Subject: Automatic line for rigid gift boxes

Hello,

We supply machinery to factories that make paper-covered gift boxes, and expect to sell about 40 of these lines a year. Most of our customers still set each box on its glued sheet by hand. Crooked covers are their main source of scrap.

We need one automatic line that makes lids and bases. It takes scored board blanks and cut cover sheets, folds the blank into a tray, joins its corners, glues the sheet, sets the tray on it, wraps the walls and turns the edge in. The first job is a box of 200 × 140 × 50 mm inside, in 2 mm board, with 15 mm of paper turned in. We want 40 boxes a minute, each within 0.2 mm of its place on the sheet.

Other boxes will follow. Changing box tooling is acceptable, but the paper feed must be reset by hand, without tools, for sheets 150 to 550 mm long and 220 to 320 mm wide. It should take a pile 700 mm high, up to 200 kg. The glue is water-based animal glue, used at 60 °C and ready within an hour of a cold start. Its wet film must be adjustable from 0.1 to 0.5 mm.

The halls are dry and heated. The line may take 9 × 4.5 m of floor, with a walkway all round, and 3.7 m of height. It may weigh 8,500 kg, and no section may be longer than 3 m for delivery. Supply is 380 V, three phase, 50 Hz, up to 37 kW, with compressed air at 0.6 MPa.

Hands must be kept away from moving and hot parts. Opening a guard door must stop the line, and every working place needs an emergency stop.

Regards,
Product manager, packaging machinery

The designer's answer:

**What 1.5 seconds allows**

Forty boxes a minute leaves 1.5 s a box. The box is 204 × 144 mm outside, so its sheet must be 342 × 282 mm: the outside, plus 52 mm of wall, 2 mm of rim and 15 mm of turn-in on every side.

Wrapping is the longest job. At cruising speed, one head needs:
- 0.91 s to carry a finished box out and a new one in (2 × 680 mm at 1.5 m/s)
- 0.56 s for the die's way down and up (2 × 280 mm at 1 m/s)
- about 1.0 s for gripping, corner folding, lifting the die clear and two pairs of turn-in blades

That is 2.5 s, or 24 boxes a minute, so one head fails. Two heads have 3.0 s each. They stand on either side of the belt and share it for entry and exit.

**Fitting the line into 9 metres**

Paper runs straight from pile feeder to gluer, suction belt, placing cell and wrapper. Putting the tray maker in the same row would add 1.9 m to an 8.0 m line. It stands behind the belt instead and sends trays in on a cross belt. The modules have their own frames, and plates bolt the sections of the belt's beams together.

**Feeding one sheet at a time**

Three suction cups lift the top sheet's rear edge past a spring leaf, while a foot holds the pile and two nozzles blow air beneath the sheet. A crank carries it forward 90 mm. The nip is 74 mm from the pile's front, so the sheet enters by 16 mm.

The head slides on a 32 mm stainless boom and locks by hand, covering sheets 120 to 657 mm long. A side stop with a clamping lever covers widths of 202 to 362 mm.

A worm gear motor drives two pinions on fixed racks to raise the pile. With 200 kg of paper and a carrier estimated at 75 kg, it lifts 2.7 kN; 250 N m on a 25 mm pinion radius gives 10 kN. The longest required sheet puts the paper's centre 283 mm beyond the racks. With guide blocks 200 mm apart on both sides, that loads each block by 1.4 kN (200 × 9.81 × 0.283 / 0.2 / 2), against a rating of 17.8 kN.

**A glue film set by hand**

A chromed coating roller lays glue on the sheet's upper face, and a second roller meters the film. Separate adjusting screws at each end could set the gap out of parallel. I use two eccentrics of 1 mm throw, joined by a rod. They turn through 33° and change the gap from 0.06 to 0.62 mm. The locking point moves 38 mm over that range, which makes fine setting possible.

Tank, tray and stripping fingers are stainless because the glue is wet. The tank hangs in a water bath with a 4 kW heater. Warming about 50 kg of glue and water by 40 K takes 35 min (50 × 4.19 × 40 / 4), without losses.

**Holding and finding a sticky sheet**

Side stops would collect glue and still leave the sheet slightly crooked. A perforated belt therefore holds it by suction, two cameras measure it, and an arm corrects the tray's position and angle. The arm hangs from the roof beams, which leaves the belt free.

At full blower suction, 19 kPa over 0.225 m² of slots with an assumed friction of 0.3 drags the belt by 1.3 kN. The drive's 60 N m on a 45 mm drum radius gives hardly more, which proves little with a guessed friction. Open holes in the belt should lower the real suction, but the pull has to be measured. If it is too high, the suction must be throttled or a stronger drive fitted.

The arm has two 300 mm links with 50:1 strain wave gears. Its shoulder motor could give 120 N m through the gear, so the gear's 76 N m is the continuous limit. At 300 mm radius, 0.2 mm is 0.04°, or 1.9° at the motor. Calibration, gear stiffness and belt creep will decide accuracy, rather than encoder resolution.

**Making a tray that stays square**

Glued corners would need clamping time that the cycle lacks. A plunger instead drives the blank through a 205 × 145 mm opening, where four heated brass pads press tape onto the corners. The plunger then carries the tray down to the cross belt, and two spring leaves strip it off.

Blanks leave the magazine through a 3 mm gate, which passes one 2 mm board but not two. The pusher's finger rises 1.6 mm, so it catches only the lowest blank.

**Wrapping without creasing**

On its way down, the box meets the long walls' rollers, the ear folders, the short walls' rollers and then the blades. The blades need free space inside the rim. A thin ejector holds the box's floor by vacuum while a screw lifts the die away.

Each opposite pair of pressers shares a screw with left- and right-hand threads, which keeps the pair centred. A 2.4 N m servo on 10 mm lead gives each wall about 680 N (2π × 0.9 × 2.4 / 0.01 / 2), or 65 kPa on a long wall.

The die slide's rails move with its beam through fixed blocks. Fixed rails would need a support as long as their 790 mm; fixed blocks need a plate only 296 mm high. The slide's mass is estimated at 30 kg, or 0.29 kN. Its motor brake holds 2.4 kN through the 5:1 gearbox and 25 mm pinion radius.

**Forty lines a year**

This volume does not repay moulds or castings, so the shapes suit general machines:
- **Frames:** S235 hollow section, sawn and welded, except for the feeder's 25 mm side plates.
- **Covers:** mostly 2 mm DC01, laser cut and folded, with bend radii and notched corners.
- **Dies, plunger and arm links:** 6061 aluminium, milled, with rounded pocket corners.
- **Rollers:** C45, turned; the chromed ones are also ground.
- **Feeder head cover:** PA12, sintered in one piece, because its steps and slopes would take many folded parts.

The eight tool end plates are one part. Turned over, it carries the long-wall tools 30 mm above the short-wall tools. Servos, gearboxes, guides, screws, cylinders and controls are bought, except for the valve boards.

**Cables, assembly and service**

Main cables run low through the module bases. Drag chains and free loops serve the moving axes. Stop buttons and door switches share a two-channel safety relay that removes drive torque, sets the brakes and dumps the air.

The wrapper's lower tools are built on their table before it enters the frame. The belt modules are then joined, the suction boxes fitted, and the belt threaded round its drums and spliced. The tray maker, most doors and covers, and the feeder follow. Glue rollers are trapped between the feeder's side plates, so replacing one means removing a side frame. I accept that for rigid bearing seats.

**Check against the brief**

The model still lacks seven changes called for below: the eccentrics' larger throw, the two belts' tunnels, the feeder's light curtains, the pusher's cover, the flap's switch, the glue rollers' lid and the water bath's jacket.

- **40 boxes a minute: to be tested.** The arm is tight: two 175° swings at 350°/s take 1.0 s of its 1.5 s. Four separate 145 mm vertical moves would add 0.58 s, so lifting must overlap swinging. One after another, the tray maker's moves take 1.2 s at cruising speed (0.4 for the blank, 0.6 for the plunger while the pusher returns, 0.2 for the tape pads), before acceleration and heating. Each wrapping head has only 0.5 s left for acceleration, vacuum and pressing.
- **Placement within 0.2 mm: to be tested.**
- **First box: met.** The sheet of 342 × 282 mm turns in 15 mm; one of 334 × 274 mm, which leaves out the board's thickness at floor and rim, would turn in only 11 mm. The wrapper's deck opening of 362 × 302 mm lets the sheet pass flat. Many tools change with the box, including dies, blades, pads and tray-forming parts, so a new size is a long changeover. Lids differ in size from their bases, so the two run in separate batches.
- **Sheet range, without tools: met,** at 120 to 657 mm by 202 to 362 mm.
- **Pile: met,** at 797 mm high and 200 kg.
- **Glue film of 0.1 to 0.5 mm: missed at the thick end.** The gap covers 0.06 to 0.62 mm, but the glue splits between the two rollers, so the thickest coat falls short: an even split leaves 0.31 mm. The eccentrics need a larger throw, for a gap of at least 1 mm (2 × 0.5). A coating trial must settle how much more, the rollers' gears must be checked for mesh at that gap, and thin films will be harder to set finely.
- **Glue warm within an hour: to be tested;** 35 min without losses. The pump ends 66 mm above the tank floor, leaving about 8 litres out of reach. Rollers and pipes are unheated: if the glue reaches the sheet below 60 °C, they need heating too.
- **Size: met,** at 8.04 × 4.04 m with doors closed, and 3.30 m high with the slides up. The walkway lies outside that, and the wrapper's near end door swings 0.6 m into it.
- **Mass: met,** at 7,500 kg.
- **Longest section: met,** at 2.53 m, the tray maker with its cross belt.
- **Power: met.** Ratings add up to 29 kW: 17 for line servos, 2 for the arm, 3 for blowers, 4 for the bath and 3 for the rest. Motor losses come on top, within 37 kW.
- **Air at 0.6 MPa: to be tested.** The 25 mm guided cylinders give 295 N (π / 4 × 25² × 0.6). Trials must show whether that folds and tapes well, and the total air use.
- **Guard doors stop the line: missed at one flap.** Eight doors are switched, among them the feeder's cabinet door, behind which roller shafts turn. The flap below it opens into the same cabinet and needs a switch as well. Belts, rollers and transfer carriages have no brakes; if they coast for longer than a hand takes to reach them, the doors need locks.
- **Emergency stop at every working place: met.** There are six. One is beside the outlet at the unloading end, because the next nearest is about 2.1 m away round a corner.
- **Hands kept away: missed.** The tray maker's loading side is open towards its pusher, the feeder's cups are within reach, and the openings above the two belts are 130 to 160 mm high. Before delivery, the belts need tunnels, the feeder light curtains, and the pusher a fixed cover that leaves the magazine free: its 260 mm of boards last about 3 minutes (260 / 2 / 40), so it is filled while the line runs. The main belt's tunnels have to be laid out round the sensor gantry and the glue hose. The curtains' distance from the cups depends on how fast the feeder stops. The rack of spare blanks and a vacuum hose stand in the cover's way and have to move. The glue rollers can be touched from above, on both sides of the bar that carries the glue cock, and need a switched lid. Behind the glue door, the water bath stays hot after a stop and needs an insulating jacket.

design.py (build123d, millimetres) builds the pieces and their assembly, and ends with product, the parts list, where each made piece names the folder of its shop programs. Its other words: bodies: what moves as one, the first standing still; joins: how the copies of a body hold; joints: a tree, each at 0 in the pose drawn; stops: copies that meet at the end of a range; loops: pins that close a linkage; couples: gears, screws, belts and cables; cables: drawn only; order: each copy with the way it comes from, and how far; show: about six seconds of the product at work; yearly: how many are made in a year; spec: the ratings, loads, sizes and flows of such a product; drives: what moves each axis; tools: tool points with their payload. Part 1 of 8:

FILE: design.py
"""Automatic rigid box making line: pile feeder, gluer, suction belt, corner taper, robot cell and twin wrapper."""

import math
from collections import defaultdict, namedtuple
from contextlib import contextmanager
from functools import cache, wraps
from itertools import count, product as combinations

from build123d import *


def grid(*rows):
    """Every combination of the given coordinates; a single number stands for itself."""
    return list(combinations(*(row if hasattr(row, "__iter__") else [row] for row in rows)))


def pair(pitch, middle=0):
    return [middle - pitch / 2, middle + pitch / 2]


def spaced(first, last, count):
    return [first + (last - first) * k / (count - 1) for k in range(count)]


def ring(d, count, z=0, start=0):
    return [(d / 2 * math.cos(a), d / 2 * math.sin(a), z) for a in (math.radians(start + 360 * k / count) for k in range(count))]


# Shop standards
SHEET, LEAD_IN, BACKLASH, TRAVEL = 2, 0.5, 0.15, 100
TUBE_WALL = {40: 3, 60: 6, 80: 8}
PITCH = {3: 0.5, 4: 0.7, 5: 0.8, 6: 1, 8: 1.25, 10: 1.5, 12: 1.75, 16: 2, 20: 2.5}
CLEARANCE = {3: 3.4, 4: 4.5, 5: 5.5, 6: 6.6, 8: 9, 10: 11, 12: 13.5}
CAP_HEAD, BUTTON_HEAD = {3: 5.5, 4: 7, 5: 8.5, 6: 10, 8: 13, 10: 16, 12: 18}, {4: 7.6, 5: 9.5}
STOCK_SCREWS = {"cap": {3: (8, 20), 4: (12, 16), 5: (20, 25, 50), 6: (20, 30, 35, 80), 8: (20, 30, 40, 90), 12: (25, 40)},
                "button": {4: (8,), 5: (10, 16)}, "sunk": {4: (10, 25, 40), 5: (20,), 6: (30, 50)}, "set": {4: (6,), 6: (8,)}}
SCREW_HEADS = {"cap": "ISO4762", "button": "ISO7380", "sunk": "ISO10642"}
SUNK_HEAD = 2.24  # ISO 10642: head across, in thread diameters
GROUP_NUMBERS = count(1)

STEEL, THIN_STEEL, SHAFT_STEEL, STAINLESS, ALUMINIUM = "mild steel S235", "steel DC01", "steel C45", "stainless steel 304", "aluminium 6061-T6"
DARK, GREY, WHITE, CREAM, RED, BLACK = "#4a4a4c paint", "#5e5e60 paint", "#f2f2f4 paint", "#ecede6 paint", "#ee0a28 paint", "#1c1d1e paint"
ANODISED, BRIGHT, PLASTIC = "aluminium", "bright steel", "black plastic"

# The line: paper runs toward -x along y = 0
BELT_Z, BELT_WIDTH, BELT_T, DRUM_D, JOURNAL_D = 1200, 650, 2, 90, 25
DRUM_Z = BELT_Z - BELT_T - DRUM_D / 2
HEAD_DRUM_X, TAIL_DRUM_X = 280, 6390
BEAM_Y, BEAM_T, BEAM_Z = 330, 12, 1100  # inner face, thickness and underside of the belt's side beams
SILL_Z, SKIRT_Z = 115, 100  # undersides of frames and covers
FOOT_PLATE_T, FLOOR_T = 15, 25
BOX, BOARD_T, TURN_IN = (200, 140, 50), 2, 15  # the job that the tools are set up for: its inside, its board and its paper's turn-in
BOX_OUT = [size + 2 * BOARD_T for size in BOX[:2]]
PAPER, NEST_PLAY = [size + 2 * (BOX[2] + 2 * BOARD_T + TURN_IN) for size in BOX_OUT], 0.2  # the sheet; the play of what locates a box

# Units as sold
Servo = namedtuple("Servo", "flange pilot circle screw shaft reach")
SERVO_60, SERVO_80 = Servo(60, 50, 70, 5, 14, 30), Servo(80, 70, 90, 6, 19, 35)
GEAR_90, GEAR_120 = Servo(90, 60, 100, 6, 20, 45), Servo(120, 80, 130, 8, 25, 55)
SERVO_FLANGE_T, SERVO_SCREW_L, KEY_W, KEY_H = 10, 20, 6, 2.5
Rail = namedtuple("Rail", "width height top block_w block_l along across screw head sink")
RAIL_15, RAIL_20 = Rail(15, 15, 28, 34, 61, 26, 26, 4, 7.5, 5.3), Rail(20, 17.5, 30, 44, 78, 36, 32, 5, 9.5, 8.5)
RAIL_PITCH, BUFFER_L = 120, 10  # every second hole of a rail is drawn and used
MODULE, PINION_TEETH, RACK_W, RACK_BACK, RACK_SCREW_PITCH = 2, 25, 20, 18, 250
PINION_R, TOOTH_PITCH = MODULE * PINION_TEETH / 2, math.pi * MODULE
SCREW_D, SCREW_LEAD, NUT_D, NUT_FLANGE_T, NUT_CIRCLE = 16, 10, 28, 10, 38
LANTERN_L, LANTERN_HOLES = 90, 46
BEARING_BOLTS, BEARING_FLANGE_T = 99, 13  # UCFL205; its bolt holes are drawn to fit M12
PUSHER_W, PUSHER_H, PUSHER_BODY, PUSHER_PLATE_T, PUSHER_GAP = 93, 42, 38, 10, 6  # guided cylinder of 25 bore; its body is longer by the stroke
DOOR_DEPTH, HINGE_R, HINGE_L, DOOR_SWING, PANE_T, PANE_LAP = 14, 8, 60, 90, 6, 20
BUTTON_HOLE = 22.3  # IEC 60947-5-1, 22 mm


# Wrapper
WRAP_L, HOOD_L, WRAP_Y, LEDGE_Z, HOOD_Z, BAND_Z, ROOF_Z, DIP_Z = 1540, 1400, 1080, 1098, 1125, 1872, 2020, 1940
DIP_Y, CAP_W, CAP_R, RETURN = (400, 520), 95, 60, 45  # the roof's slopes, the red caps, the end walls' returns
WRAP_POST_X, WRAP_POST_Y = (42, 1110), WRAP_Y - SHEET - 40
TABLE_Z, TABLE_T, BRIDGE_Z = 745, 25, 1750
Door = namedtuple("Door", "start width z height")  # start: the edge beside the hinges
END_DOOR, END_WINDOW = Door(130, 570, 720, 1146), (300, 850)
SIDE_DOOR, SIDE_WINDOW = Door(470, 560, 1135, 728), (390, 610)
CABINET_DOOR = Door(1024, 560, 130, 945)
TRIM = (585, 657, 990, 115)  # the red strip under the end door: x, z, length and height
INLET = (380, 1360)  # half width and top of the belt's opening
CHUTE_Y = 300  # half width
PANEL, SCREEN = (765, 1065, 1215, 1680), (915, 1535, 220, 130)  # operator panel; its screen's x, z and cut-out
FANS, FAN_CUTOUT = grid(pair(175, 1335), pair(165, 395)), 125
ISOLATOR, BEACON = (1363, 891, 60, 60), (220, -950)  # x, z and cut-out; x, y
DIE_X, DIE_Y, HEADS = 750, 680, {-1: "near", 1: "far"}
SLIDE_RANGE, SLIDE_TOP, DIE_LIFT, SUPPORT_DROP = (-270, 330), 2970, 150, 250
# One head, from its die's axis, with +y away from the belt
DIE_Z, ROD_X, ROD_Y, ROD_D = 1235, 33, -40, 12
BEAM_FACE, SLIDE_BEAM_W, SLIDE_BEAM_T, SLIDE_PLATE_T = -70, 90, 25, 20
SLIDE_FOOT_Z, SLIDE_BLOCKS_Z, SLIDE_PINION_Z, SLIDE_RAILS_X = 1512, (1885, 1978), 1860, (-36, 0)
SLIDE_RACK_X, ROD_GUIDE_Z, CROSSHEAD_Z = 43, 2365, 2440
SLIDE_HEAD_Z = SLIDE_TOP - 165 - LANTERN_L
BLOCK_FACE = BEAM_FACE - SLIDE_BEAM_T - RAIL_15.top
TOOL_Z, TOOL_RISE, TOOL_SHAFTS, TOOL_SCREW_Y, TOOL_END, TOOL_PLATE_T = 845, 30, 150, 24, 372, 15
PRESSER_X, COLUMN_X, PRESSER_RANGE = 117, 203, (-100, 100)  # faces of presser and column as drawn
PRESSER_Z, BLADE_Z, BLADE_T = 965, 1025, 3
DECK_HALF, DECK_Z = 300, BELT_Z - 2
TRANSFER_X, TRANSFER_Z, TRANSFER_Y, TRANSFER_RANGE, PAD_T, CARRIAGE_T = 360, 1380, -340, (-490, 410), 12, 15

# Conveyor stands
COVER_Y, COVER_Z, KICK_Z, STAND_Y = 400, 1245, (215, 150), 290
OUTFEED, INFEED, GLUE_CABINET = (1830, 3285), (4650, 6480), (5870, 6480)
OUTFEED_DOOR_W, INFEED_DOOR_W = 722, 600
OUTFEED_LEGS_X, INFEED_LEGS_X = (1900, 3120), (4870, 5800, 6280)
GLUE_DOOR, GLUE_PANEL, GLUE_HANDLE = Door(5884, 592, 114, 1127), (5920, 6240, 120, 1165), (6295, 560)
SUCTION_X, SUCTION_L, SUCTION_H, SUCTION_PORT_D = 340, 1985, 70, 42
BEAM_JOINTS_X = (OUTFEED[0], 3240, 4700)
BLOWERS_X = (2500, 5330)
GANTRY_X, GANTRY_Z = 2400, 1480

# Robot cell
CELL_X, CELL_Y, CELL_Z, CELL_R, WAIST_Z, FASCIA_Z = (3290, 4640), (-400, 920), 2030, 40, 1330, 1015
CELL_POST_X, CELL_POST_Y, RING_Z = (3372, 4558), (-373, 878), 1950
ROOF_BOX = (3540, 4600, -60, 600, 2170)
RED_PANEL, MONITOR = (3332, 3935, 1335, 1990), (3622, 1546, 304, 228)  # x0, x1, z0, z1; x, z and cut-out
CELL_DOOR, CELL_WINDOW = Door(1975, 640, 3945, 640), (430, 455)  # hung from its top edge
KEYBOARD_FLAP = Door(1062, 212, 3380, 505)  # hung from its bottom edge
DESK, FILTER_HATCH, CELL_VENTS = (4030, 4505, 1100, 1230), (3918, 4480, 350, 408), (3420, 4450, 180, 330)
MAST = (3833, 0)
ARM_AT, ARM_L, ARM_Z, SHOULDER_ZERO = (3960, 260), 300, 1570, 135
CAMERA_X, CAMERA_PITCH = 4380, 160
SHOULDER, ELBOW, QUILL = 70, 130, 150
SHOULDER_RANGE, ELBOW_RANGE, QUILL_STROKE, WRIST_RANGE, ARM_RATIO = 130, 145, 200, 360, 50
BOX_BELT_X, BOX_BELT_W, BOX_DRUMS_Y = 3960, 400, (460, 2520)

# Corner taper
TAPER_X, TAPER_Y, TAPER_Z, TAPER_WAIST = (3400, 5290), (1650, 2920), 2005, 1300
TAPER_CHAMFER, TAPER_MOUTH = (5210, 2020), (2050, 2830, 1860)  # the cut corner; y0, y1 and top of the loading side
TAPER_WINDOW, HEATER_BOX, TOWER = (4180, 1670, 800, 480), (4690, 4940, 1600, 2000, 110), (3865, 4065, 2150, 2330, 2315)
TAPER_POST_X, TAPER_POST_Y = (3442, 5160), pair(CELL_POST_X[1] - CELL_POST_X[0], sum(TAPER_Y) / 2)
FORMER_Y, FORMER_Z, FORMER_T, FORMER_STROKE, FORMER_DROP = 2300, 1420, 20, 300, 35
BOARD_STROKE, BOARD_PUSHER_X = 600, 5000
TAPER_BEACON = (3600, 2000)

# Feeder and gluer
FEEDER_X, FEEDER_Z, FEEDER_SKIRT, FEEDER_CHAMFER = (6490, 7190), 1390, 50, (140, 130)
FRAME_Y, FRAME_T, CABINET_Y = 350, 25, (-670, 560)
FEEDER_DOOR, FEEDER_FLAP = Door(7160, 645, 485, 885), Door(70, 350, 6512, 656)  # the flap is hung from its bottom edge
FEEDER_LATCH, FEEDER_VENTS, FEEDER_PULLS = (6546, 958), (6560, 7110, 575, 630), grid((6610, 7058), 365)
ROLLER_L, COATER_D, ROLLER_D, NIP_Z, GLUE_X, FEED_X = 606, 120, 90, 1205, 6660, 7122
PILE_Z, PILE_RANGE, PILE_X, PILE_W, PILE_T = 750, (-370, 430), (7200, 7890), 660, 20
PILE_TOP = 1177  # where the lift keeps the top sheet
LIFT_RAIL_X, LIFT_BLOCKS_Z, LIFT_RACK_X, LIFT_SHAFT_Z, LIFT_SHOULDER_Z = 7050, (545, 745), 7188, 600, 675
BOOM_X, BOOM_Z, BOOM_D, BOOM_BARS_X = (6925, 7940), 1438, 32, (7000, 7130)
HEAD_X, HEAD_Z, HEAD_CLAMPS_X, PICKUP_ADVANCE = (7450, 7675), 1252, (7530, 7595), 90
HEAD_STEP, HEAD_SHOULDER, HEAD_FACE = (7522, 1345), (7630, 1350), -100  # the step for the valves; where the slope begins along x and ends in z


# ---------------------------------------------------------------- Features
# Each works on the open BuildPart. A sketch across x is drawn in (y, z), across y in (x, z), across z in (x, y).

CUT = Mode.SUBTRACT
RIGHT, LEFT, FAR, NEAR, UP, DOWN = (1, 0, 0), (-1, 0, 0), (0, 1, 0), (0, -1, 0), (0, 0, 1), (0, 0, -1)
SIDES = (-1, 1)


def across(axis, a, b):
    """The sketch plane from which an extrusion runs from a to b along that axis."""
    return {"x": Plane.YZ.offset(min(a, b)), "y": Plane.XZ.offset(-max(a, b)), "z": Plane.XY.offset(min(a, b))}[axis]


def prism(axis, a, b, corners, mode=Mode.ADD):
    """Extrudes an outline whose corners are (u, v) or (u, v, radius)."""
    points, path = [Vector(c[0], c[1]) for c in corners], []
    for k, (corner, point) in enumerate(zip(corners, points)):
        back, on = (points[k - 1] - point).normalized(), (points[(k + 1) % len(points)] - point).normalized()
        radius, half = corner[2] if len(corner) > 2 else 0, math.radians(back.get_angle(on)) / 2
        reach = radius / math.tan(half)
        path.append((point + back * reach, point + (back + on).normalized() * (radius / math.sin(half) - radius), point + on * reach) if radius else (point,))
    with BuildSketch(across(axis, a, b)) as sketch:
        with BuildLine():
            for last, corner in zip(path[-1:] + path, path):
                if (corner[0] - last[-1]).length > 1e-6:
                    Line(last[-1], corner[0])
                if len(corner) > 1:
                    ThreePointArc(*corner)
        make_face()
    extrude(sketch.sketch, abs(b - a), dir=across(axis, a, b).z_dir, mode=mode)


def pads(axis, a, b, width, height, centres=((0, 0),), r=0, mode=Mode.ADD):
    """A pattern of rectangles with corner radius r."""
    with BuildSketch(across(axis, a, b)) as sketch:
        with Locations(*centres):
            RectangleRounded(width, height, r) if r else Rectangle(width, height)
    extrude(sketch.sketch, abs(b - a), mode=mode)


def plate(axis, a, b, u0, u1, v0, v1, r=0, mode=Mode.ADD):
    pads(axis, a, b, abs(u1 - u0), abs(v1 - v0), [((u0 + u1) / 2, (v0 + v1) / 2)], r, mode)


def block(x0, x1, y0, y1, z0, z1, mode=Mode.ADD):
    plate("z", z0, z1, x0, x1, y0, y1, 0, mode)


def discs(axis, a, b, d, centres=((0, 0),), mode=Mode.ADD):
    with BuildSketch(across(axis, a, b)) as sketch:
        with Locations(*centres):
            Circle(d / 2)
    extrude(sketch.sketch, abs(b - a), mode=mode)


def holes(axis, a, b, d, centres=((0, 0),)):
    discs(axis, a, b, d, centres, CUT)


def seat(axis, mouth, floor, d, centres=((0, 0),)):
    """A bore that locates something, with a lead-in at its mouth."""
    holes(axis, mouth, floor, d, centres)
    plane = across(axis, mouth, mouth)
    inward = Vector({"x": RIGHT, "y": FAR, "z": UP}[axis]) * (floor - mouth)
    with Locations(*(Plane(plane.from_local_coords(c), z_dir=inward) for c in centres)):
        Cone(d / 2 + LEAD_IN, d / 2, LEAD_IN, align=(Align.CENTER, Align.CENTER, Align.MIN), mode=CUT)


def strip(axis, a, b, path, t=SHEET):
    """Folded sheet. path runs along one face and the metal lies to its left; a third number is an outside bend radius."""
    points, face, back = [Vector(p[0], p[1]) for p in path], [], []
    ways = [(q - p).normalized() for p, q in zip(points, points[1:])]
    for corner, point, before, after in zip(path, points, ways[:1] + ways, ways + ways[-1:]):
        normal = Vector(-before.Y - after.Y, before.X + after.X).normalized()
        inner = point + normal * (t / normal.dot(Vector(-before.Y, before.X)))
        outside, turn = corner[2] if len(corner) > 2 else t + bend_radius(t), before.cross(after).Z
        radii = (0, 0) if abs(turn) < 1e-9 else (outside, outside - t) if turn > 0 else (outside - t, outside)
        face.append((point.X, point.Y, radii[0]))
        back.append((inner.X, inner.Y, radii[1]))
    prism(axis, a, b, face + back[::-1])


def bend_radius(t):
    return t if t < 3 else 1.5 * t


def tray(axis, face, rim, u0, u1, v0, v1, t=SHEET, r=None, flanges="lrbt"):
    """A panel whose outside lies at face, with flanges folded to rim on its left, right, bottom and top edges. The corners are notched."""
    u_axis, v_axis = {"x": "yz", "y": "xz", "z": "xy"}[axis]
    r = r or t + bend_radius(t)
    for along, other, (low, high), (a, b), names, others in ((v_axis, u_axis, (u0, u1), (v0, v1), "lr", "bt"), (u_axis, v_axis, (v0, v1), (u0, u1), "bt", "lr")):
        if set(names) & set(flanges):
            path = [(low, rim)] * (names[0] in flanges) + [(low, face), (high, face)] + [(high, rim)] * (names[1] in flanges)
            path = [(p if other < axis else p[::-1]) + (r,) for p in path]
            strip(along, a + r * (others[0] in flanges), b - r * (others[1] in flanges), path if (rim > face) == (other < axis) else path[::-1], t)


def tube(size, length, height=None):
    """Hollow section along z, with the wall of its size."""
    wall = TUBE_WALL[size]
    pads("z", 0, length, size, height or size, r=2 * wall)
    pads("z", 0, length, size - 2 * wall, (height or size) - 2 * wall, r=wall, mode=CUT)


def stepped(*steps, start=0, chamfer=LEAD_IN, bore=False):
    """The profile (diameter, z) of a shaft or bore from its steps (diameter, length), with both ends chamfered."""
    profile = []
    for d, length in steps:
        profile += [(d, start), (d, start := start + length)]
    (d0, z0), (d1, z1), change = profile[0], profile[-1], 2 * chamfer * (1 if bore else -1)
    return [(d0 + change, z0), (d0, z0 + chamfer), *profile[1:-1], (d1, z1 - chamfer), (d1 + change, z1)] if chamfer else profile


def turned(profile, bore=None):
    """Revolves a profile about z."""
    inside = bore or [(0, profile[0][1]), (0, profile[-1][1])]
    with BuildSketch(Plane.XZ) as sketch:
        Polygon(*((d / 2, z) for d, z in profile + inside[::-1]), align=None)
    revolve(sketch.sketch, Axis.Z)


def involute(teeth, module, z0, z1):
    """Trims a blank to spur teeth of 20 degrees, with a tooth on +x."""
    pitch, root, tip = module * teeth / 2, module * (teeth / 2 - 1.25), module * (teeth / 2 + 1) + 0.5
    base = pitch * math.cos(math.radians(20))
    unrolled = lambda r: math.sqrt(max(r / base, 1) ** 2 - 1) - math.acos(min(base / r, 1))
    gap = lambda r: (math.pi * module / 2 + BACKLASH) / (2 * pitch) - unrolled(pitch) + unrolled(r)
    flank = lambda side: [(r * math.cos(gap(r)), side * r * math.sin(gap(r))) for r in spaced(root, tip, 6)]
    with BuildSketch() as space:
        with BuildLine():
            Spline(*flank(1))
            Spline(*flank(-1))
            Line(flank(1)[0], flank(-1)[0])
            Line(flank(1)[-1], flank(-1)[-1])
        make_face()
    with BuildSketch(Plane.XY.offset(z0)) as spaces:
        with PolarLocations(0, teeth, start_angle=180 / teeth):
            add(space.sketch)
    extrude(spaces.sketch, z1 - z0, dir=UP, mode=CUT)


# ---------------------------------------------------------------- Parts list
# A screw is laid out once, and its clearance and tapped holes follow in every piece that it passes.

PIECES, PLACES, SCREW_HOLES = {}, defaultdict(list), defaultdict(dict)
BODIES, JOINS, JOINTS, STOPS, COUPLES, LOOPS, DRIVES, TOOLS, CABLES = defaultdict(list, frame=[]), [], [], [], [], [], [], [], []
ORDER, STATIONS = [[]], [Location()]
Copy = namedtuple("Copy", "name piece place body")


def screw_holes(name):
    """Cuts the holes that the layout asks of this piece: plain ones, threads, and a tap drill with its point under each blind thread."""
    tools = []
    for start, way, d, depth, kind in SCREW_HOLES[name].values():
        profile = [(d / 2, 0), (d / 2, depth), (0, depth)]
        if kind == "sunk":
            head = SUNK_HEAD * next(m for m, clear in CLEARANCE.items() if clear == d) + 0.2
            profile[:1] = [(head / 2, 0), (d / 2, (head - d) / 2)]
        elif kind == "blind":
            drill, floor = (d - PITCH[d]) / 2, depth + 3 * PITCH[d]
            profile[2:] = [(drill, depth), (drill, floor), (0, floor + 0.6 * drill)]
        outline = Face(Wire.make_polygon([(r, 0, z) for r, z in [(0, 0), *profile]]))
        tools.append(Plane(start, z_dir=way) * Solid.revolve(outline, 360, Axis.Z))
    if tools:
        add(tools, mode=CUT)


def threads_of(name):
    return [{"male": False, "d": d, "pitch": PITCH[d], "from": list(start), "to": list(start + way * depth)} for start, way, d, depth, kind in SCREW_HOLES[name].values() if kind in ("blind", "through")]


def piece(**entry):
    """Lists the function's piece under the function's name, and gives it its screw holes."""
    def listed(make):
        name = make.__name__[len("make_"):].replace("_", " ").capitalize()
        PIECES[name] = entry if "bought" in entry else {"folder": make.__name__[len("make_"):], **entry}

        @cache
        @wraps(make)
        def with_holes():
            with BuildPart() as p:
                add(make())
                screw_holes(name)
            return p.part
        return with_holes
    return listed


def made(material, finish):
    return piece(material=material, finish=finish)


def bought(what, grams, finish, material="steel", **more):
    return piece(bought=what, grams=grams, finish=finish, material=material, **more)


def at(origin=(0, 0, 0), z=UP, x=None):
    """A place whose z and x axes point as given."""
    return Plane(origin, x or (FAR if z[0] else RIGHT), z).location


def spot(point):
    return [round(c, 4) for c in (STATIONS[-1] * Pos(*point)).position]


def heading(way):
    return [round(c, 6) for c in (STATIONS[-1] * Pos(*way)).position - STATIONS[-1].position]


@contextmanager
def station(place):
    """What is laid out inside is measured from this place."""
    STATIONS.append(STATIONS[-1] * place)
    yield
    STATIONS.pop()


def step(names, way, travel):
    """One step of assembly. way: the side that it comes from, or a list of straight moves from its place outward."""
    moves = {"path": [heading(move) for move in way]} if isinstance(way, list) else {"from": heading(way), "travel": travel}
    ORDER[-1].append({"put": names, **moves})


@contextmanager
def group(name, way=UP, travel=TRAVEL):
    """What is laid out inside is built on the bench, and goes in as one."""
    ORDER.append([])
    yield
    steps = ORDER.pop()
    name = f"{name} {next(GROUP_NUMBERS)}"
    ORDER[-1].append({"group": name, "steps": steps})
    step(["@" + name], way, travel)


def place(name, where=Location(), body="frame"):
    copy = Copy(f"{name}-{len(PLACES[name]) + 1}", name, STATIONS[-1] * where, body)
    PLACES[name].append(copy)
    BODIES[body].append(copy.name)
    return copy


def join(copy, others, how):
    JOINS.extend([copy.name, other.name, how] for other in (others if isinstance(others, list) else [others]))


def put(name, where=Location(), way=UP, body="frame", travel=TRAVEL, **joins):
    """One copy and its step; weld=, press=, glue=, clamp= or snap= name the copies that it is joined to."""
    copy = place(name, where, body)
    step([copy.name], way, travel)
    for how, others in joins.items():
        join(copy, others, how)
    return copy


def put_unit(parts, where=Location(), way=UP, travel=TRAVEL):
    """The parts (name, body) of one bought unit, which go in together."""
    copies = [place(name, where * (shift[0] if shift else Location()), body) for name, body, *shift in parts]
    step([c.name for c in copies], way, travel)
    return copies


def hole(copy, point, way, d, depth, kind="plain"):
    """A hole in that copy's piece, from the point along the way."""
    local = copy.place.inverse() * STATIONS[-1]
    start = (local * Pos(*point)).position
    along = (local * Pos(Vector(point) + Vector(way))).position - start
    key = (d, *(round(c, 2) for c in (start + along * depth / 2)))
    SCREW_HOLES[copy.piece][key] = (start, along, d, depth, kind)


def screws(d, points, side, through, into, grip, wall=None, head="cap", length=None, travel=None, clearance=None, path=None):
    """Screws Md whose heads sit at the points and face that side. They pass grip of the copies in through; wall: the thread in into runs through that thickness."""
    way = -Vector(side)
    length = length or next(n for n in STOCK_SCREWS[head][d] if n >= grip + min(1.5 * d, wall or 1.5 * d))
    name = f"{head.capitalize()} screw M{d}x{length}"
    PIECES[name] = {"bought": f"{SCREW_HEADS[head]} M{d}x{length}"}
    names = []
    for point in points:
        for k, copy in enumerate(through if isinstance(through, list) else [through]):
            hole(copy, point, way, clearance or CLEARANCE[d], grip, "sunk" if head == "sunk" and k == 0 else "plain")
        hole(into, Vector(point) + way * grip, way, d, wall or length - grip + 1.5 * PITCH[d], "through" if wall else "blind")
        names.append(place(name, Plane(Vector(point) + way * 0.1 * (head == "sunk"), z_dir=side).location, into.body).name)
    step(names, path or side, travel or length + 2)


def set_screw(d, point, side, hub, wall, travel=None):
    """A set screw through the hub's wall, whose tip bears on the shaft at the point."""
    length, = STOCK_SCREWS["set"][d]
    name = f"Set screw M{d}x{length}"
    PIECES[name] = {"bought": f"ISO4026 M{d}x{length}"}
    hole(hub, Vector(point) + Vector(side) * wall, -Vector(side), d, wall + d / 2, "through")
    put(name, Plane(Vector(point) + Vector(side) * length, z_dir=side).location, side, hub.body, travel or wall + 2)


def joint(name, kind, on, point, axis, span=None, **more):
    """A joint, which moves the body of its own name."""
    JOINTS.append({"name": name, "type": kind, "on": on, "moves": name, "at": spot(point), "axis": heading(axis), **({"range": list(span)} if span else {}), **more})
    return name


def stop(name, value, a, b):
    STOPS.append({"joint": name, "at": value, "between": [a.name, b.name]})


def couple(follows, drive, a, b, **more):
    COUPLES.append({"follows": follows, "drive": drive, "between": [a.name, b.name], **more})


def drive(name, motor, rated, peak, speed, **more):
    DRIVES.append({"joint": name, "by": [motor[0].name, motor[1].name], "rated": rated, "peak": peak, "speed": speed, **more})


def copies(name, part):
    return [copy.place * part for copy in PLACES[name]]


@cache
def make_screw(head, d, length):
    with BuildPart() as p:
        turned(stepped((d, length), start=-length, chamfer=0))
        if head == "cap":
            turned([(CAP_HEAD[d], 0), (CAP_HEAD[d], 0.9 * d), (0.9 * CAP_HEAD[d], d)])
        elif head == "button":
            turned([(BUTTON_HEAD[d], 0), (BUTTON_HEAD[d], 0.08 * d), (0.9 * BUTTON_HEAD[d], 0.22 * d), (0.4 * BUTTON_HEAD[d], 0.55 * d)])
        elif head == "sunk":
            turned([(d, (1 - SUNK_HEAD) * d / 2), (SUNK_HEAD * d, 0)])
        top = {"cap": d, "button": 0.55 * d}.get(head, 0)
        with BuildSketch(Plane.XY.offset(top)):
            RegularPolygon({"cap": 0.4, "set": 0.25}.get(head, 0.3) * d, 6, major_radius=False)
        extrude(amount=-0.4 * d, mode=CUT)
    return p.part


# ---------------------------------------------------------------- Bought units, and how each is fitted

def octagon(flat, diagonal):
    cut = diagonal * math.sqrt(2) - flat
    return [(flat, -cut), (flat, cut), (cut, flat), (-cut, flat), (-flat, cut), (-flat, -cut), (-cut, -flat), (cut, -flat)]


def servo_case(size, length, gearbox=0, hollow=False):
    """Flange on z = 0, case below it, the plug for motor, brake and encoder on +y."""
    waist, flat = size.circle / 2 - CAP_HEAD[size.screw] / 2 - 1, size.flange / 2
    with BuildPart() as p:
        pads("z", -SERVO_FLANGE_T, 0, size.flange, size.flange, r=4)
        if gearbox:
            discs("z", -gearbox, 0, 2 * min(waist, flat) - 2)
        prism("z", 25 - length, -(gearbox or 1), octagon(flat, waist))
        discs("z", -length, 25 - length, 2 * min(waist, flat) - 6)
        block(-11, 11, flat - 1, flat + 12, 28 - length, 50 - length)
        if not hollow:
            discs("z", 0, 3, size.pilot - 0.04)
        holes("z", -70, 3, (JOURNAL_D + 15 if hollow else size.shaft) + 0.1)
        holes("z", -70, -20, 50.1 if hollow else size.shaft + 14.1)
    return p.part


def servo_shaft(size, keyed=False):
    with BuildPart() as p:
        turned(stepped((size.shaft + 14, 49.9), (size.shaft, size.reach + 20.05), start=-69.95))
        if keyed:
            block(0, size.shaft / 2 + KEY_H, -KEY_W / 2, KEY_W / 2, 8, size.reach - 3)
    return p.part


SHRUNK_D = JOURNAL_D - 0.04  # a hollow shaft's bore, once its shrink disc is tight


def hollow_shaft():
    with BuildPart() as p:
        turned(stepped((50, 49.9), (JOURNAL_D + 15, 20), start=-69.95), stepped((SHRUNK_D, 69.9), start=-69.95, bore=True))
    return p.part


SERVO_400 = "AC servo motor 400 W 1.27 N m, 60 flange, absolute encoder, brake 1.3 N m"
SERVO_750 = "AC servo motor 750 W 2.4 N m, 80 flange, absolute encoder, brake 3.2 N m"
RACK_SERVO = "AC servo motor 750 W 2.4 N m with planetary gearbox 5:1, absolute encoder"
SLIDE_SERVO = "AC servo motor 1.5 kW 7.2 N m with planetary gearbox 5:1, absolute encoder, brake 12 N m"
ROLLER_SERVO = "AC servo motor 750 W 2.4 N m with planetary gearbox 5:1, hollow shaft 25 with shrink disc, absolute encoder"
GLUE_SERVO = "AC servo motor 1.5 kW 7.2 N m with planetary gearbox 5:1, hollow shaft 25 with shrink disc, absolute encoder"
BELT_SERVO = "AC servo motor 2 kW 6.4 N m with planetary gearbox 10:1, hollow shaft 25 with shrink disc, absolute encoder"
MOTORS = {"Arm servo": (SERVO_60, 150), "Brake servo": (SERVO_80, 165), "Rack servo": (GEAR_90, 215),
          "Slide servo": (GEAR_120, 320), "Roller servo": (GEAR_90, 215), "Glue servo": (GEAR_120, 270), "Belt servo": (GEAR_120, 310)}


@bought(SERVO_400, 1350, BLACK)
def make_arm_servo():
    return servo_case(*MOTORS["Arm servo"])


@bought(SERVO_400, 300, BRIGHT)
def make_arm_servo_rotor():
    return servo_shaft(SERVO_60)


@bought(SERVO_750, 2900, DARK)
def make_brake_servo():
    return servo_case(*MOTORS["Brake servo"])


@bought(SERVO_750, 450, BRIGHT)
def make_brake_servo_rotor():
    return servo_shaft(SERVO_80)


@bought(RACK_SERVO, 5200, BLACK)
def make_rack_servo():
    return servo_case(*MOTORS["Rack servo"], gearbox=90)


@bought(RACK_SERVO, 500, BRIGHT)
def make_rack_servo_rotor():
    return servo_shaft(GEAR_90, keyed=True)


@bought(SLIDE_SERVO, 16000, BLACK)
def make_slide_servo():
    return servo_case(*MOTORS["Slide servo"], gearbox=115)


@bought(SLIDE_SERVO, 750, BRIGHT)
def make_slide_servo_rotor():
    return servo_shaft(GEAR_120, keyed=True)


@bought(ROLLER_SERVO, 5200, BLACK)
def make_roller_servo():
    return servo_case(*MOTORS["Roller servo"], gearbox=90, hollow=True)


@bought(ROLLER_SERVO, 650, BRIGHT)
def make_roller_servo_rotor():
    return hollow_shaft()


@bought(GLUE_SERVO, 14000, BLACK)
def make_glue_servo():
    return servo_case(*MOTORS["Glue servo"], gearbox=110, hollow=True)


@bought(GLUE_SERVO, 650, BRIGHT)
def make_glue_servo_rotor():
    return hollow_shaft()


@bought(BELT_SERVO, 17000, BLACK)
def make_belt_servo():
    return servo_case(*MOTORS["Belt servo"], gearbox=115, hollow=True)


@bought(BELT_SERVO, 650, BRIGHT)
def make_belt_servo_rotor():
    return hollow_shaft()


def motor(name, where, base, body, wall=None, onto=None):
    """Screws a servo onto base; its shaft turns with body. Gives case and rotor."""
    size = MOTORS[name][0]
    with station(where):
        case, rotor = put_unit([(name, base.body), (name + " rotor", body)], way=DOWN, travel=size.reach + 25)
        screws(size.screw, ring(size.circle, 4, -SERVO_FLANGE_T, 45), DOWN, case, base, SERVO_FLANGE_T, wall, length=SERVO_SCREW_L)
    if onto:
        join(rotor, onto, "press")  # it slides on, and its shrink disc then clamps it
    return case, rotor


def rail_section(size, a, b, play=0.0, mode=Mode.ADD):
    w, n, h = size.width / 2 + play, 0.36 * size.width + play, size.height
    half = [(w, 0), (w, 0.45 * h), (n, 0.58 * h), (n, 0.68 * h), (w, 0.8 * h), (w, h + play)]
    prism("x", a, b, half + [(-y, z) for y, z in half[::-1]], mode)


def rail_holes(length):
    return spaced(*pair((length - 20) // RAIL_PITCH * RAIL_PITCH, length / 2), int((length - 20) // RAIL_PITCH) + 1)


def rail(size, length):
    with BuildPart() as p:
        rail_section(size, 0, length)
        holes("z", size.height - size.sink, size.height, size.head, grid(rail_holes(length), 0))
        holes("z", 0, size.height, CLEARANCE[size.screw], grid(rail_holes(length), 0))
    return p.part


def rail_rider(size, length, top):
    with BuildPart() as p:
        plate("x", -length / 2, length / 2, -size.block_w / 2, size.block_w / 2, 4.5, top, 1)
        rail_section(size, -length / 2, length / 2, 0.03, CUT)
    return p.part


GUIDE_15, GUIDE_20 = "profile rail and carriage 15, standard, 11.4 kN", "profile rail and carriage 20, standard, 17.8 kN"


@bought(GUIDE_15, 180, "ground steel")
def make_small_rail_block():
    return rail_rider(RAIL_15, RAIL_15.block_l, RAIL_15.top)


@bought(GUIDE_20, 300, "ground steel")
def make_large_rail_block():
    return rail_rider(RAIL_20, RAIL_20.block_l, RAIL_20.top)


@bought("clamp-on end stop for profile rail 15, with urethane buffer", 25, PLASTIC, "TPU")
def make_small_rail_buffer():
    return rail_rider(RAIL_15, BUFFER_L, RAIL_15.top - 4)


@bought("clamp-on end stop for profile rail 20, with urethane buffer", 40, "#c0281e plastic", "TPU")
def make_large_rail_buffer():
    return rail_rider(RAIL_20, BUFFER_L, RAIL_20.top - 4)


def guide(name, size, length, where, base, body, places, wall=None, ends=None, entry=RIGHT, path=None):
    """A rail along x on base, and its blocks at places. ends: (joint, its value, the blocks' travel) for each buffer. Gives the blocks."""
    kind = "Small" if size is RAIL_15 else "Large"
    with station(where):
        track = put(name, body=base.body, travel=30)
        screws(size.screw, grid(rail_holes(length), 0, size.height - size.sink), UP, track, base, size.height - size.sink, wall, path=path)
        riders = [(x, f"{kind} rail block", None) for x in places]
        for end in ends or ():
            side = 1 if end is max(ends, key=lambda e: e[2]) else -1
            riders.append((side * max(side * x for x in places) + end[2] + side * (size.block_l + BUFFER_L) / 2, f"{kind} rail buffer", (end, side)))
        fitted = {x: put(piece_name, Pos(x, 0, 0), entry, base.body if end else body, (length - x if entry[0] > 0 else x) + size.block_l / 2 + 1, **({"clamp": track} if end else {}))
                  for x, piece_name, end in sorted(riders, key=lambda r: r[0] * entry[0])}
    for x, _, end in riders[len(places):]:
        stop(*end[0][:2], fitted[(max if end[1] > 0 else min)(places)], fitted[x])
    return [fitted[x] for x in places]


def onto_blocks(size, blocks, carriage, t, head="cap", path=None):
    """Screws a plate of thickness t onto rail blocks."""
    for rider in blocks:
        with station(STATIONS[-1].inverse() * rider.place):
            screws(size.screw, grid(pair(size.along), pair(size.across), size.top + t), UP, carriage, rider, t, head=head, path=path, length=max(n for n in STOCK_SCREWS[head][size.screw] if n <= t + size.screw + 2))


def rack(teeth):
    """Along x from 0, on z = 0; the pitch line is y = 0 and the teeth face +y."""
    slope, half = math.tan(math.radians(20)), TOOTH_PITCH / 4 + BACKLASH / 2
    gap = [(half + MODULE * slope, MODULE), (half - 1.25 * MODULE * slope, -1.25 * MODULE)]
    edge = [((k + 0.5) * TOOTH_PITCH + x, y) for k in reversed(range(teeth)) for x, y in gap + [(-x, y) for x, y in gap[::-1]]]
    with BuildPart() as p:
        with BuildSketch():
            Polygon((0, MODULE), (0, -RACK_BACK), (teeth * TOOTH_PITCH, -RACK_BACK), (teeth * TOOTH_PITCH, MODULE), *edge, align=None)
        extrude(amount=RACK_W, dir=UP)
    return p.part


def fit_rack(name, teeth, gap, where, base, wall=None):
    """Screws a rack onto base so that this gap lies at the origin of where."""
    length = teeth * TOOTH_PITCH
    with station(where * Pos(-(gap + 0.5) * TOOTH_PITCH, 0, 0)):
        bar = put(name, body=base.body, travel=30)
        screws(6, grid(spaced(*pair(round(length) - 60, length / 2), round(length / RACK_SCREW_PITCH) + 1), 7.5 - RACK_BACK, RACK_W), UP, bar, base, RACK_W, wall)
    return bar


PINION_HUB_D, PINION_HUB_L = 40, 14


def pinion(bore):
    with BuildPart() as p:
        turned(stepped((PINION_HUB_D, PINION_HUB_L), (2 * PINION_R + 2 * MODULE, RACK_W), start=-PINION_HUB_L, chamfer=0), stepped((bore, PINION_HUB_L + RACK_W), start=-PINION_HUB_L, bore=True))
        involute(PINION_TEETH, MODULE, 0, RACK_W)
        block(0, bore / 2 + KEY_H + 0.2, -KEY_W / 2, KEY_W / 2, -PINION_HUB_L, RACK_W, CUT)
    return p.part


@bought("spur pinion module 2, 25 teeth, hardened, bore 20 with keyway", 330, "blackened steel", "alloy steel 42CrMo4")
def make_rack_servo_pinion():
    return pinion(GEAR_90.shaft)


@bought("spur pinion module 2, 25 teeth, hardened, bore 25 with keyway and cross hole 8", 280, "blackened steel", "alloy steel 42CrMo4")
def make_lift_pinion():
    return pinion(GEAR_120.shaft)


def rack_drive(name, servo, where, base, reach, bar, turn, wall):
    """A geared servo whose pinion stands reach beyond its flange; +x of where points at the rack. turn: 1 if it turns forward as the slide advances."""
    size, body = MOTORS[servo][0], name + " pinion"
    with station(where):
        with group("pinion drive", DOWN, size.reach + 25):
            case, rotor = put_unit([(servo, base.body, Rot(0, 0, 180)), (servo + " rotor", body)])
            wheel = put("Lift pinion" if size is GEAR_120 else "Rack servo pinion", Pos(0, 0, reach), body=body, travel=size.reach)
            set_screw(6, (-size.shaft / 2, 0, reach - PINION_HUB_L / 2), LEFT, wheel, (PINION_HUB_D - size.shaft) / 2)
        for s in SIDES:
            screws(size.screw, [c for c in ring(size.circle, 4, -SERVO_FLANGE_T, 45) if s * c[0] > 0], DOWN, case, base, SERVO_FLANGE_T, wall, length=SERVO_SCREW_L)
        joint(body, "hinge", base.body, (0, 0, 0), UP)
    couple(body, name, wheel, bar, ratio=turn * math.degrees(1 / PINION_R))
    return case, rotor


CLAMP_Y, CLAMP_Z = 14, (45, 67)
BALL_SCREW, LANTERN = "ball screw and nut 16 x 10, 10.8 kN", "motor bracket for 80 flange with fixed bearing pair 12 and lock nut"


LOCK_THREAD = [{"male": True, "d": 12, "pitch": 1, "from": [0, 0, 22], "to": [0, 0, 36]}]


def ball_screw(length, journal=0):
    """The shoulder lies at z = 0, the journal and the drive end above it."""
    with BuildPart() as p:
        turned(stepped(*[(10.01, journal)] * bool(journal), (SCREW_D, length), (12, 36), (10, 15), start=-length - journal))  # the far journal is k6, for bearing 6000
    return p.part


def ball_nut():
    with BuildPart() as p:
        turned(stepped((NUT_D - 0.02, 47), (48, NUT_FLANGE_T), start=-47), stepped((SCREW_D + 0.06, 57), start=-47, chamfer=0))
        pads("z", 0, NUT_FLANGE_T, 60, 10, grid(0, pair(50)), mode=CUT)
    return p.part


@bought(BALL_SCREW, 240, "grey steel", "bearing steel")
def make_ball_nut():
    return ball_nut()


@bought(LANTERN, 650, ANODISED, "aluminium")
def make_screw_lantern():
    with BuildPart() as p:
        pads("z", 0, 16, 58, 58, r=5)
        discs("z", 0, LANTERN_L, 54)
        pads("z", LANTERN_L - 14, LANTERN_L, SERVO_80.flange, SERVO_80.flange, r=4)
        seat("z", LANTERN_L, LANTERN_L - 4, SERVO_80.pilot)
        holes("z", 37, LANTERN_L, 44)
        holes("z", 0, 37, 22.1)
        holes("z", 4, 25, 28.1)
        holes("x", 0, 30, 9, grid(CLAMP_Y, CLAMP_Z))  # for the coupling's screws
    return p.part


@bought(LANTERN, 90, BRIGHT, "bearing steel", threads=[{"male": False, "d": 12, "pitch": 1, "from": [0, 0, 25], "to": [0, 0, 36]}])
def make_screw_lantern_bearing():
    with BuildPart() as p:
        turned(stepped((22, 4.05), (28, 20.9), (22, 11.05), chamfer=0), stepped((12, 36), chamfer=0))
    return p.part


@bought("clamping disc coupling 40, bores 10 and 19", 110, ANODISED, "aluminium")
def make_screw_coupling():
    with BuildPart() as p:
        turned(stepped((40, 14), (32, 6), (40, 18), start=38), stepped((10, 15), (SERVO_80.shaft, 23), start=38, bore=True))
        block(-0.75, 0.75, 0, 20, 38, 52, CUT)
        block(-0.75, 0.75, 0, 20, 58, 76, CUT)
        holes("x", 5, 20, 7.5, grid(CLAMP_Y, CLAMP_Z))
    return p.part


def nut_screws(nut, carrier, wall):
    with station(STATIONS[-1].inverse() * nut.place):
        screws(5, ring(NUT_CIRCLE, 4, NUT_FLANGE_T, 45), UP, nut, carrier, NUT_FLANGE_T, wall)


def screw_drive(servo, where, base, t, screw):
    """Lantern, coupling and servo on the face of a plate t thick, over the end of a ball screw."""
    with station(where):
        lantern, _ = put_unit([("Screw lantern", base.body), ("Screw lantern bearing", screw.body)], travel=55)
        screws(5, grid(pair(LANTERN_HOLES), pair(LANTERN_HOLES), -t), DOWN, base, lantern, t)
        coupling = put("Screw coupling", body=screw.body, travel=55, clamp=screw)
        joint(screw.body, "hinge", base.body, (0, 0, 0), UP)
        case, rotor = motor(servo, at((0, 0, LANTERN_L), DOWN), lantern, screw.body, 14)
        screws(4, grid(5, CLAMP_Y, CLAMP_Z), RIGHT, coupling, coupling, 5.75, length=12, travel=45)
    join(coupling, rotor, "clamp")
    return case, rotor


FLANGE_BEARING = "two-bolt flanged ball bearing, sealed, for a 25 shaft, bolts 99 apart, 14 kN"


@bought(FLANGE_BEARING, 535, "green paint", "cast iron")
def make_flange_bearing():
    with BuildPart() as p:
        prism("z", 0, BEARING_FLANGE_T, [(-82, 0, 15), (0, -39.5, 34), (82, 0, 15), (0, 39.5, 34)])
        turned([(66, BEARING_FLANGE_T), (60, 27)])
        holes("z", 0, 27, 33.8)
        holes("z", 8, 24, 44.1)
    return p.part


@bought(FLANGE_BEARING, 86, BRIGHT, "bearing steel")
def make_flange_bearing_ring():
    with BuildPart() as p:
        turned(stepped((33.7, 6.35), (44, 15.9), (33.7, 11.85), start=1.7, chamfer=0), stepped((JOURNAL_D, 34.1), start=1.7, chamfer=0))
    return p.part


def flange_bearing(where, base, wall, shaft, travel=45):
    with station(where):
        housing, inner = put_unit([("Flange bearing", base.body), ("Flange bearing ring", shaft.body)], travel=travel)
        screws(12, grid(pair(BEARING_BOLTS), 0, BEARING_FLANGE_T), UP, housing, base, BEARING_FLANGE_T, wall, length=25)
        set_screw(6, (0, JOURNAL_D / 2, 31), FAR, inner, 4.35)
    return housing


def open_belt(span, first, second, t, z0, z1):
    """Round a wheel of the first diameter at the origin and one of the second at x = span."""
    lean = (first - second) / 2 / span
    with BuildPart() as p:
        for more, mode in ((t, Mode.ADD), (0, CUT)):
            ends = [(x, d / 2 + more) for x, d in ((0, first), (span, second))]
            top, bottom = ([(x + r * lean, s * r * math.sqrt(1 - lean ** 2)) for x, r in ends] for s in (1, -1))
            with BuildSketch(Plane.XY.offset(z0)) as sketch:
                with BuildLine():
                    Line(*top)
                    Line(*bottom)
                    for k, (x, r) in enumerate(ends):
                        ThreePointArc(top[k], (x + r * SIDES[k], 0), bottom[k])
                make_face()
            extrude(sketch.sketch, z1 - z0, dir=UP, mode=mode)
    return p.part


PUSHER_STROKE, PUSHER_RODS = 30, 64
PUSHER_L = PUSHER_BODY + PUSHER_STROKE
PUSHER_FACE = PUSHER_L + PUSHER_GAP + PUSHER_PLATE_T
GUIDED_CYLINDER = "guided air cylinder 25 x 30 with reed switches, 295 N at 0.6 MPa"


def guided_body(stroke):
    """Rear face on z = 0, working along +z."""
    with BuildPart() as p:
        pads("z", 0, PUSHER_BODY + stroke, PUSHER_W, PUSHER_H, r=2)
        holes("z", 16, PUSHER_BODY + stroke, 12.1, grid(pair(PUSHER_RODS), 0))
        holes("z", 10, PUSHER_BODY + stroke, 10.1)
        holes("z", 10, 20 + stroke, 25.1)
    return p.part


def guided_plate(stroke):
    top = PUSHER_BODY + stroke + PUSHER_GAP
    with BuildPart() as p:
        pads("z", top, top + PUSHER_PLATE_T, PUSHER_W - 2, PUSHER_H, r=2)
        discs("z", 17, top, 12, grid(pair(PUSHER_RODS), 0))
        discs("z", 10, top, 10)
        discs("z", 10, 20, 25)
    return p.part


@bought(GUIDED_CYLINDER, 650, ANODISED, "aluminium")
def make_guided_cylinder():
    return guided_body(PUSHER_STROKE)


@bought(GUIDED_CYLINDER, 400, BRIGHT)
def make_guided_cylinder_rod():
    return guided_plate(PUSHER_STROKE)


SHORT_STROKE, SHORT_ROW, TOOL_SCREWS = 20, 32, 36  # its stroke, the row of its through holes, the pitch of the threads in its plate
SHORT_FACE = PUSHER_FACE - PUSHER_STROKE + SHORT_STROKE
SHORT_CYLINDER = "guided air cylinder 25 x 20 with reed switches, 295 N at 0.6 MPa"


@bought(SHORT_CYLINDER, 570, ANODISED, "aluminium")
def make_short_cylinder():
    return guided_body(SHORT_STROKE)


@bought(SHORT_CYLINDER, 380, BRIGHT)
def make_short_cylinder_rod():
    return guided_plate(SHORT_STROKE)


def guided_cylinder(name, where, base, way, kind="Guided cylinder", stroke=PUSHER_STROKE, out=0, newtons=(245, 295)):
    """Puts the cylinder, drawn out by so much, and lists its slide. Gives body and rod."""
    with station(where):
        case, rod = put_unit([(kind, base.body), (kind + " rod", name, Pos(0, 0, out))], way=way, travel=45)
        joint(name, "slide", base.body, (0, 0, 0), UP, (-out, stroke - out))
    for end in (-out, stroke - out):
        stop(name, end, case, rod)
    drive(name, (case, rod), *newtons, 300)
    return case, rod


def through_cylinder(case, side, base, rows, wall=None):
    """Screws through a guided cylinder's flat side; side is 1 if their heads lie on its +y."""
    with station(STATIONS[-1].inverse() * case.place):
        screws(5, grid(pair(38), side * PUSHER_H / 2, rows), (0, side, 0), case, base, PUSHER_H, wall)


def onto_short_cylinder(name, rod, t):
    """Screws a plate t thick onto the face of a short cylinder that lies at the origin."""
    tool = put(name, Pos(0, 0, SHORT_FACE), body=rod.body, travel=10)
    screws(5, grid(pair(TOOL_SCREWS), 0, SHORT_FACE + t), UP, tool, rod, t, PUSHER_PLATE_T, "sunk")
    return tool


def stud(d, length):
    return [{"male": True, "d": d, "pitch": PITCH[d], "from": [0, 0, 0], "to": [0, 0, -length]}]


ELBOW_STUD, ELBOW_SPOUT = 9, (22, 0, 12)


@bought("swivel hose elbow 12, stud M12", 38, "chrome", "brass", threads=stud(12, ELBOW_STUD))
def make_swivel_elbow():
    with BuildPart() as p:
        turned(stepped((12, ELBOW_STUD), (18, 21), start=-ELBOW_STUD))
        discs("x", 0, ELBOW_SPOUT[0], 12, [ELBOW_SPOUT[1:]])
        holes("z", -ELBOW_STUD, 17, 9)
        holes("x", 0, ELBOW_SPOUT[0], 8, [ELBOW_SPOUT[1:]])
    return p.part


def swivel_elbow(point, side, spout, base, wall):
    hole(base, point, -Vector(side), 12, wall, "through")
    return put("Swivel elbow", at(point, side, spout), side, base.body, ELBOW_STUD + 2)


@bought("vacuum cup 25, nitrile, on a brass M6 stud", 14, "brass", "brass", threads=[{"male": True, "d": 6, "pitch": 1, "from": [0, 0, 0], "to": [0, 0, -8]}])
def make_vacuum_cup():
    with BuildPart() as p:
        turned([(6, -8), (6, 0), (14, 0), (14, 12), (10, 14), (25, 24), (25, 25)], [(3, -8), (3, 15), (23, 25)])
    return p.part


def cups(points, side, base, wall):
    for point in points:
        hole(base, point, -Vector(side), 6, wall, "through")
    step([place("Vacuum cup", at(point, side), base.body).name for point in points], side, 10)


FOOT_STEM_Z, FOOT_NUT_Z = 140, SILL_Z - FOOT_PLATE_T

@bought("levelling foot M20 x 110 with lock nut, base 80, 2000 kg", 580, "zinc steel", threads=[{"male": True, "d": 20, "pitch": 2.5, "from": [0, 0, FOOT_NUT_Z], "to": [0, 0, FOOT_STEM_Z]}])
def make_levelling_foot():
    with BuildPart() as p:
        turned([(80, 0), (80, 12), (66, 22), (34, 32), (30, 40), (20, 40), (20, FOOT_STEM_Z)])
        with BuildSketch(Plane.XY.offset(FOOT_NUT_Z)):
            RegularPolygon(15, 6, major_radius=False)
        extrude(amount=-18)
    return p.part


@made(STEEL, DARK)
def make_foot_plate():
    with BuildPart() as p:
        pads("z", -FOOT_PLATE_T, 0, 60, 60, r=6)
    return p.part


def feet(*stands):
    """Welds a tapped plate under the sill at each (sill, x, y), and screws in a foot with its lock nut."""
    for sill, x, y in stands:
        pad = put("Foot plate", Pos(x, y, SILL_Z), DOWN, travel=20, weld=sill)
        hole(pad, (x, y, FOOT_NUT_Z), UP, 20, FOOT_PLATE_T, "through")
        hole(sill, (x, y, SILL_Z), UP, 24, 9)
    step([place("Levelling foot", Pos(x, y, 0)).name for _, x, y in stands], DOWN, 60)


HINGE = "weld-on friction hinge 14 x 60, adjustable to 12 N m, stops at 90 degrees"  # set to 12 on the hood's hatch, to 5 on the feeder's flap and to 3 on the others


@bought(HINGE, 50, "zinc steel", STEEL)
def make_hinge_pin():
    with BuildPart() as p:
        discs("z", -HINGE_L / 2, 0, 14)
        prism("z", -HINGE_L / 2, 0, [(5, 0), (5, HINGE_R), (-10, HINGE_R), (-10, -18, 1), (HINGE_R - DOOR_DEPTH, -18), (HINGE_R - DOOR_DEPTH, 0)])  # its lug stops the door
        turned(stepped((6, 16), (9, 4), chamfer=0))
    return p.part


@bought(HINGE, 35, "zinc steel", STEEL)
def make_hinge_barrel():
    with BuildPart() as p:
        discs("z", 0, HINGE_L / 2, 14)
        block(0, HINGE_R, -2, 4, 0, HINGE_L / 2)
        holes("z", 0, 20.1, 6.1)
        holes("z", 15.9, 20.1, 9.1)
    return p.part


def door_leaf(width, height):
    """The hinge line is z, the wall's face is y = 0 and the outside is -y."""
    tray("y", -DOOR_DEPTH, 0, HINGE_R, HINGE_R + width, 0, height)


def pane(width, height):
    with BuildPart() as p:
        pads("y", 0, PANE_T, width + 2 * PANE_LAP, height + 2 * PANE_LAP, r=8)
    return p.part


DOOR_SWITCH, DOOR_MAGNET, SWITCH_NOSE = (16, 60, 14), (10, 50, 6), (12, 4.5)


@bought("coded magnetic door switch with a sensing nose 12, 2 NC, 24 V, acts within 8", 35, "#c0281e plastic", "PBT-GF30")
def make_door_switch():
    with BuildPart() as p:
        pads("z", 0, DOOR_SWITCH[2], *DOOR_SWITCH[:2], r=2)
        discs("z", -SWITCH_NOSE[1], 0, SWITCH_NOSE[0])
    return p.part


@bought("coded magnet for a door switch, self-adhesive", 12, "#c0281e plastic", "PBT-GF30")
def make_door_magnet():
    with BuildPart() as p:
        pads("z", 0, DOOR_MAGNET[2], *DOOR_MAGNET[:2], r=2)
    return p.part


def door_switch(where, wall, size):
    """Behind the wall at the free edge of a guard door that is still to be hung. Gives the place of its magnet."""
    x, z = HINGE_R + size.width - 10, size.height / 2
    with station(where):
        hole(wall, (x, 0, z), FAR, SWITCH_NOSE[0] + 1, SHEET)  # the nose looks through the steel
        switch = put("Door switch", at((x, SHEET, z), FAR), [(0, 5, 0), (-45, 0, 0), (0, -60, 0)], wall.body)
        screws(4, grid(x, 0, pair(44, z)), NEAR, wall, switch, SHEET, head="button")
    return at((x, SHEET - DOOR_DEPTH, z), FAR)


def door(name, leaf_name, where, wall, height, handle=None, lining=None, magnet=None, lug=None):
    """Hangs a door. handle and lining: (piece, x, z) on its face and on its back, where a pane is bonded; a recessed pull lies along the hinges."""
    with station(where):
        with group("door", NEAR, 20):
            leaf = put(leaf_name, body=name)
            if lug:
                put("Spring lug", lug, FAR, name, 20, weld=leaf)
            if handle:
                put(handle[0], at((handle[1], -DOOR_DEPTH, handle[2]), NEAR, UP if handle[0] == "Recessed pull" else RIGHT), NEAR, name, 25, snap=leaf)
            if lining:
                put(lining[0], Pos(lining[1], SHEET - DOOR_DEPTH, lining[2]), FAR, name, 20, glue=leaf)
            if magnet:
                put("Door magnet", magnet, FAR, name, 20, glue=leaf)
        for z in (0.15 * height, 0.85 * height):
            pin, barrel = put_unit([("Hinge pin", wall.body), ("Hinge barrel", name)], Pos(0, -HINGE_R, z), NEAR, 20)
            join(pin, wall, "weld")
            join(barrel, leaf, "weld")
        joint(name, "hinge", wall.body, (0, -HINGE_R, 0), DOWN, (0, DOOR_SWING), holds_by=[pin.name, barrel.name])
    stop(name, 0, leaf, wall)
    stop(name, DOOR_SWING, leaf, pin)
    return leaf


def snap_in(width, height, depth, rim, proud):
    """A fitting for a cut-out of this size in the cover: bezel above z = 0, body and two barbs below."""
    pads("z", 0, proud, width + 2 * rim, height + 2 * rim, r=rim)
    pads("z", -depth, 0, width - 0.2, height - 0.2, r=2)
    prism("y", -height / 4, height / 4, [(-width / 2 - 0.5, -SHEET), (-width / 2 + 0.2, -SHEET - 3), (width / 2 - 0.2, -SHEET - 3), (width / 2 + 0.5, -SHEET)])


def snap_round(depth):
    turned([(20, -depth), (22, -SHEET - 4), (BUTTON_HOLE + 1, -SHEET), (22, -SHEET), (22, 0), (29, 0), (29, 5)])


PULL, LATCH = (110, 36), (26, 120)  # cut-outs


@bought("snap-in recessed pull 110 x 36", 35, PLASTIC, "PA6")
def make_recessed_pull():
    with BuildPart() as p:
        snap_in(*PULL, 11, 5, 2)
        pads("z", -9, 2, PULL[0] - 6, PULL[1] - 6, r=3, mode=CUT)
    return p.part


@bought("snap-in flush door handle 26 x 120, with magnetic catch", 70, "#c9cacc plastic", "PA6")
def make_door_handle():
    with BuildPart() as p:
        snap_in(*LATCH, 11, 4, 4)
        pads("z", -8, 4, LATCH[0] - 6, 40, [(0, -34)], 3, CUT)
        pads("z", 4, 10, LATCH[0] - 8, 70, [(0, 22)], 4)
    return p.part


@bought("push button 22 mm, 1 NO + 1 NC, 24 V", 45, "#d9d9d6 plastic", "PA6")
def make_push_button():
    with BuildPart() as p:
        snap_round(28)
        discs("z", 5, 11, 23)
    return p.part


@bought("emergency stop mushroom 40, snap-in for a 22 hole, latching, 2 NC", 70, "#d81e1e plastic", "PA6")
def make_stop_button():
    with BuildPart() as p:
        snap_round(28)
        turned([(20, 5), (20, 16), (40, 18), (40, 26), (30, 31)])
    return p.part


def fittings(name, places, side, cover, travel=35, x=None):
    """Snaps copies of a fitting into a cover. Buttons, lamps, main switch and screens have ring nuts or clamps, drawn as barbs"""
    fitted = [place(name, at(point, side, x), cover.body) for point in places]
    step([c.name for c in fitted], side, travel)
    for copy in fitted:
        join(copy, cover, "snap")
    return fitted


def buttons(places, side, cover, name="Push button"):
    for point in places:
        hole(cover, point, -Vector(side), BUTTON_HOLE, SHEET)
    return fittings(name, places, side, cover)


def cover_screws(points, side, cover, into, wall=SHEET, grip=SHEET):
    screws(5, points, side, cover, into, grip, wall, "button")  # in sheet they go into rivet nuts, drawn as tapped holes


def member(name, start, along, way, weld=(), travel=TRAVEL):
    """A frame tube from start along that direction, welded to those before it."""
    return put(name, at(start, along), way, travel=travel, weld=list(weld))


# ---------------------------------------------------------------- Wrapper: frame

@made(STEEL, DARK)
def make_wrapper_sill():
    with BuildPart() as p:
        tube(80, WRAP_L - 4 * SHEET)
    return p.part


@made(STEEL, DARK)
def make_wrapper_cross_tube():
    with BuildPart() as p:
        tube(80, 2 * WRAP_POST_Y - 80)
    return p.part


@made(STEEL, DARK)
def make_wrapper_post():
    with BuildPart() as p:
        tube(80, BAND_Z - SILL_Z - 80)
    return p.part


@made(STEEL, DARK)
def make_wrapper_bearer():
    with BuildPart() as p:
        tube(80, WRAP_POST_X[1] - WRAP_POST_X[0] - 80)
    return p.part


@made(STEEL, DARK)
def make_transfer_bracket():
    with BuildPart() as p:
        tube(80, DIE_X - TRANSFER_X - WRAP_POST_X[0])
    return p.part
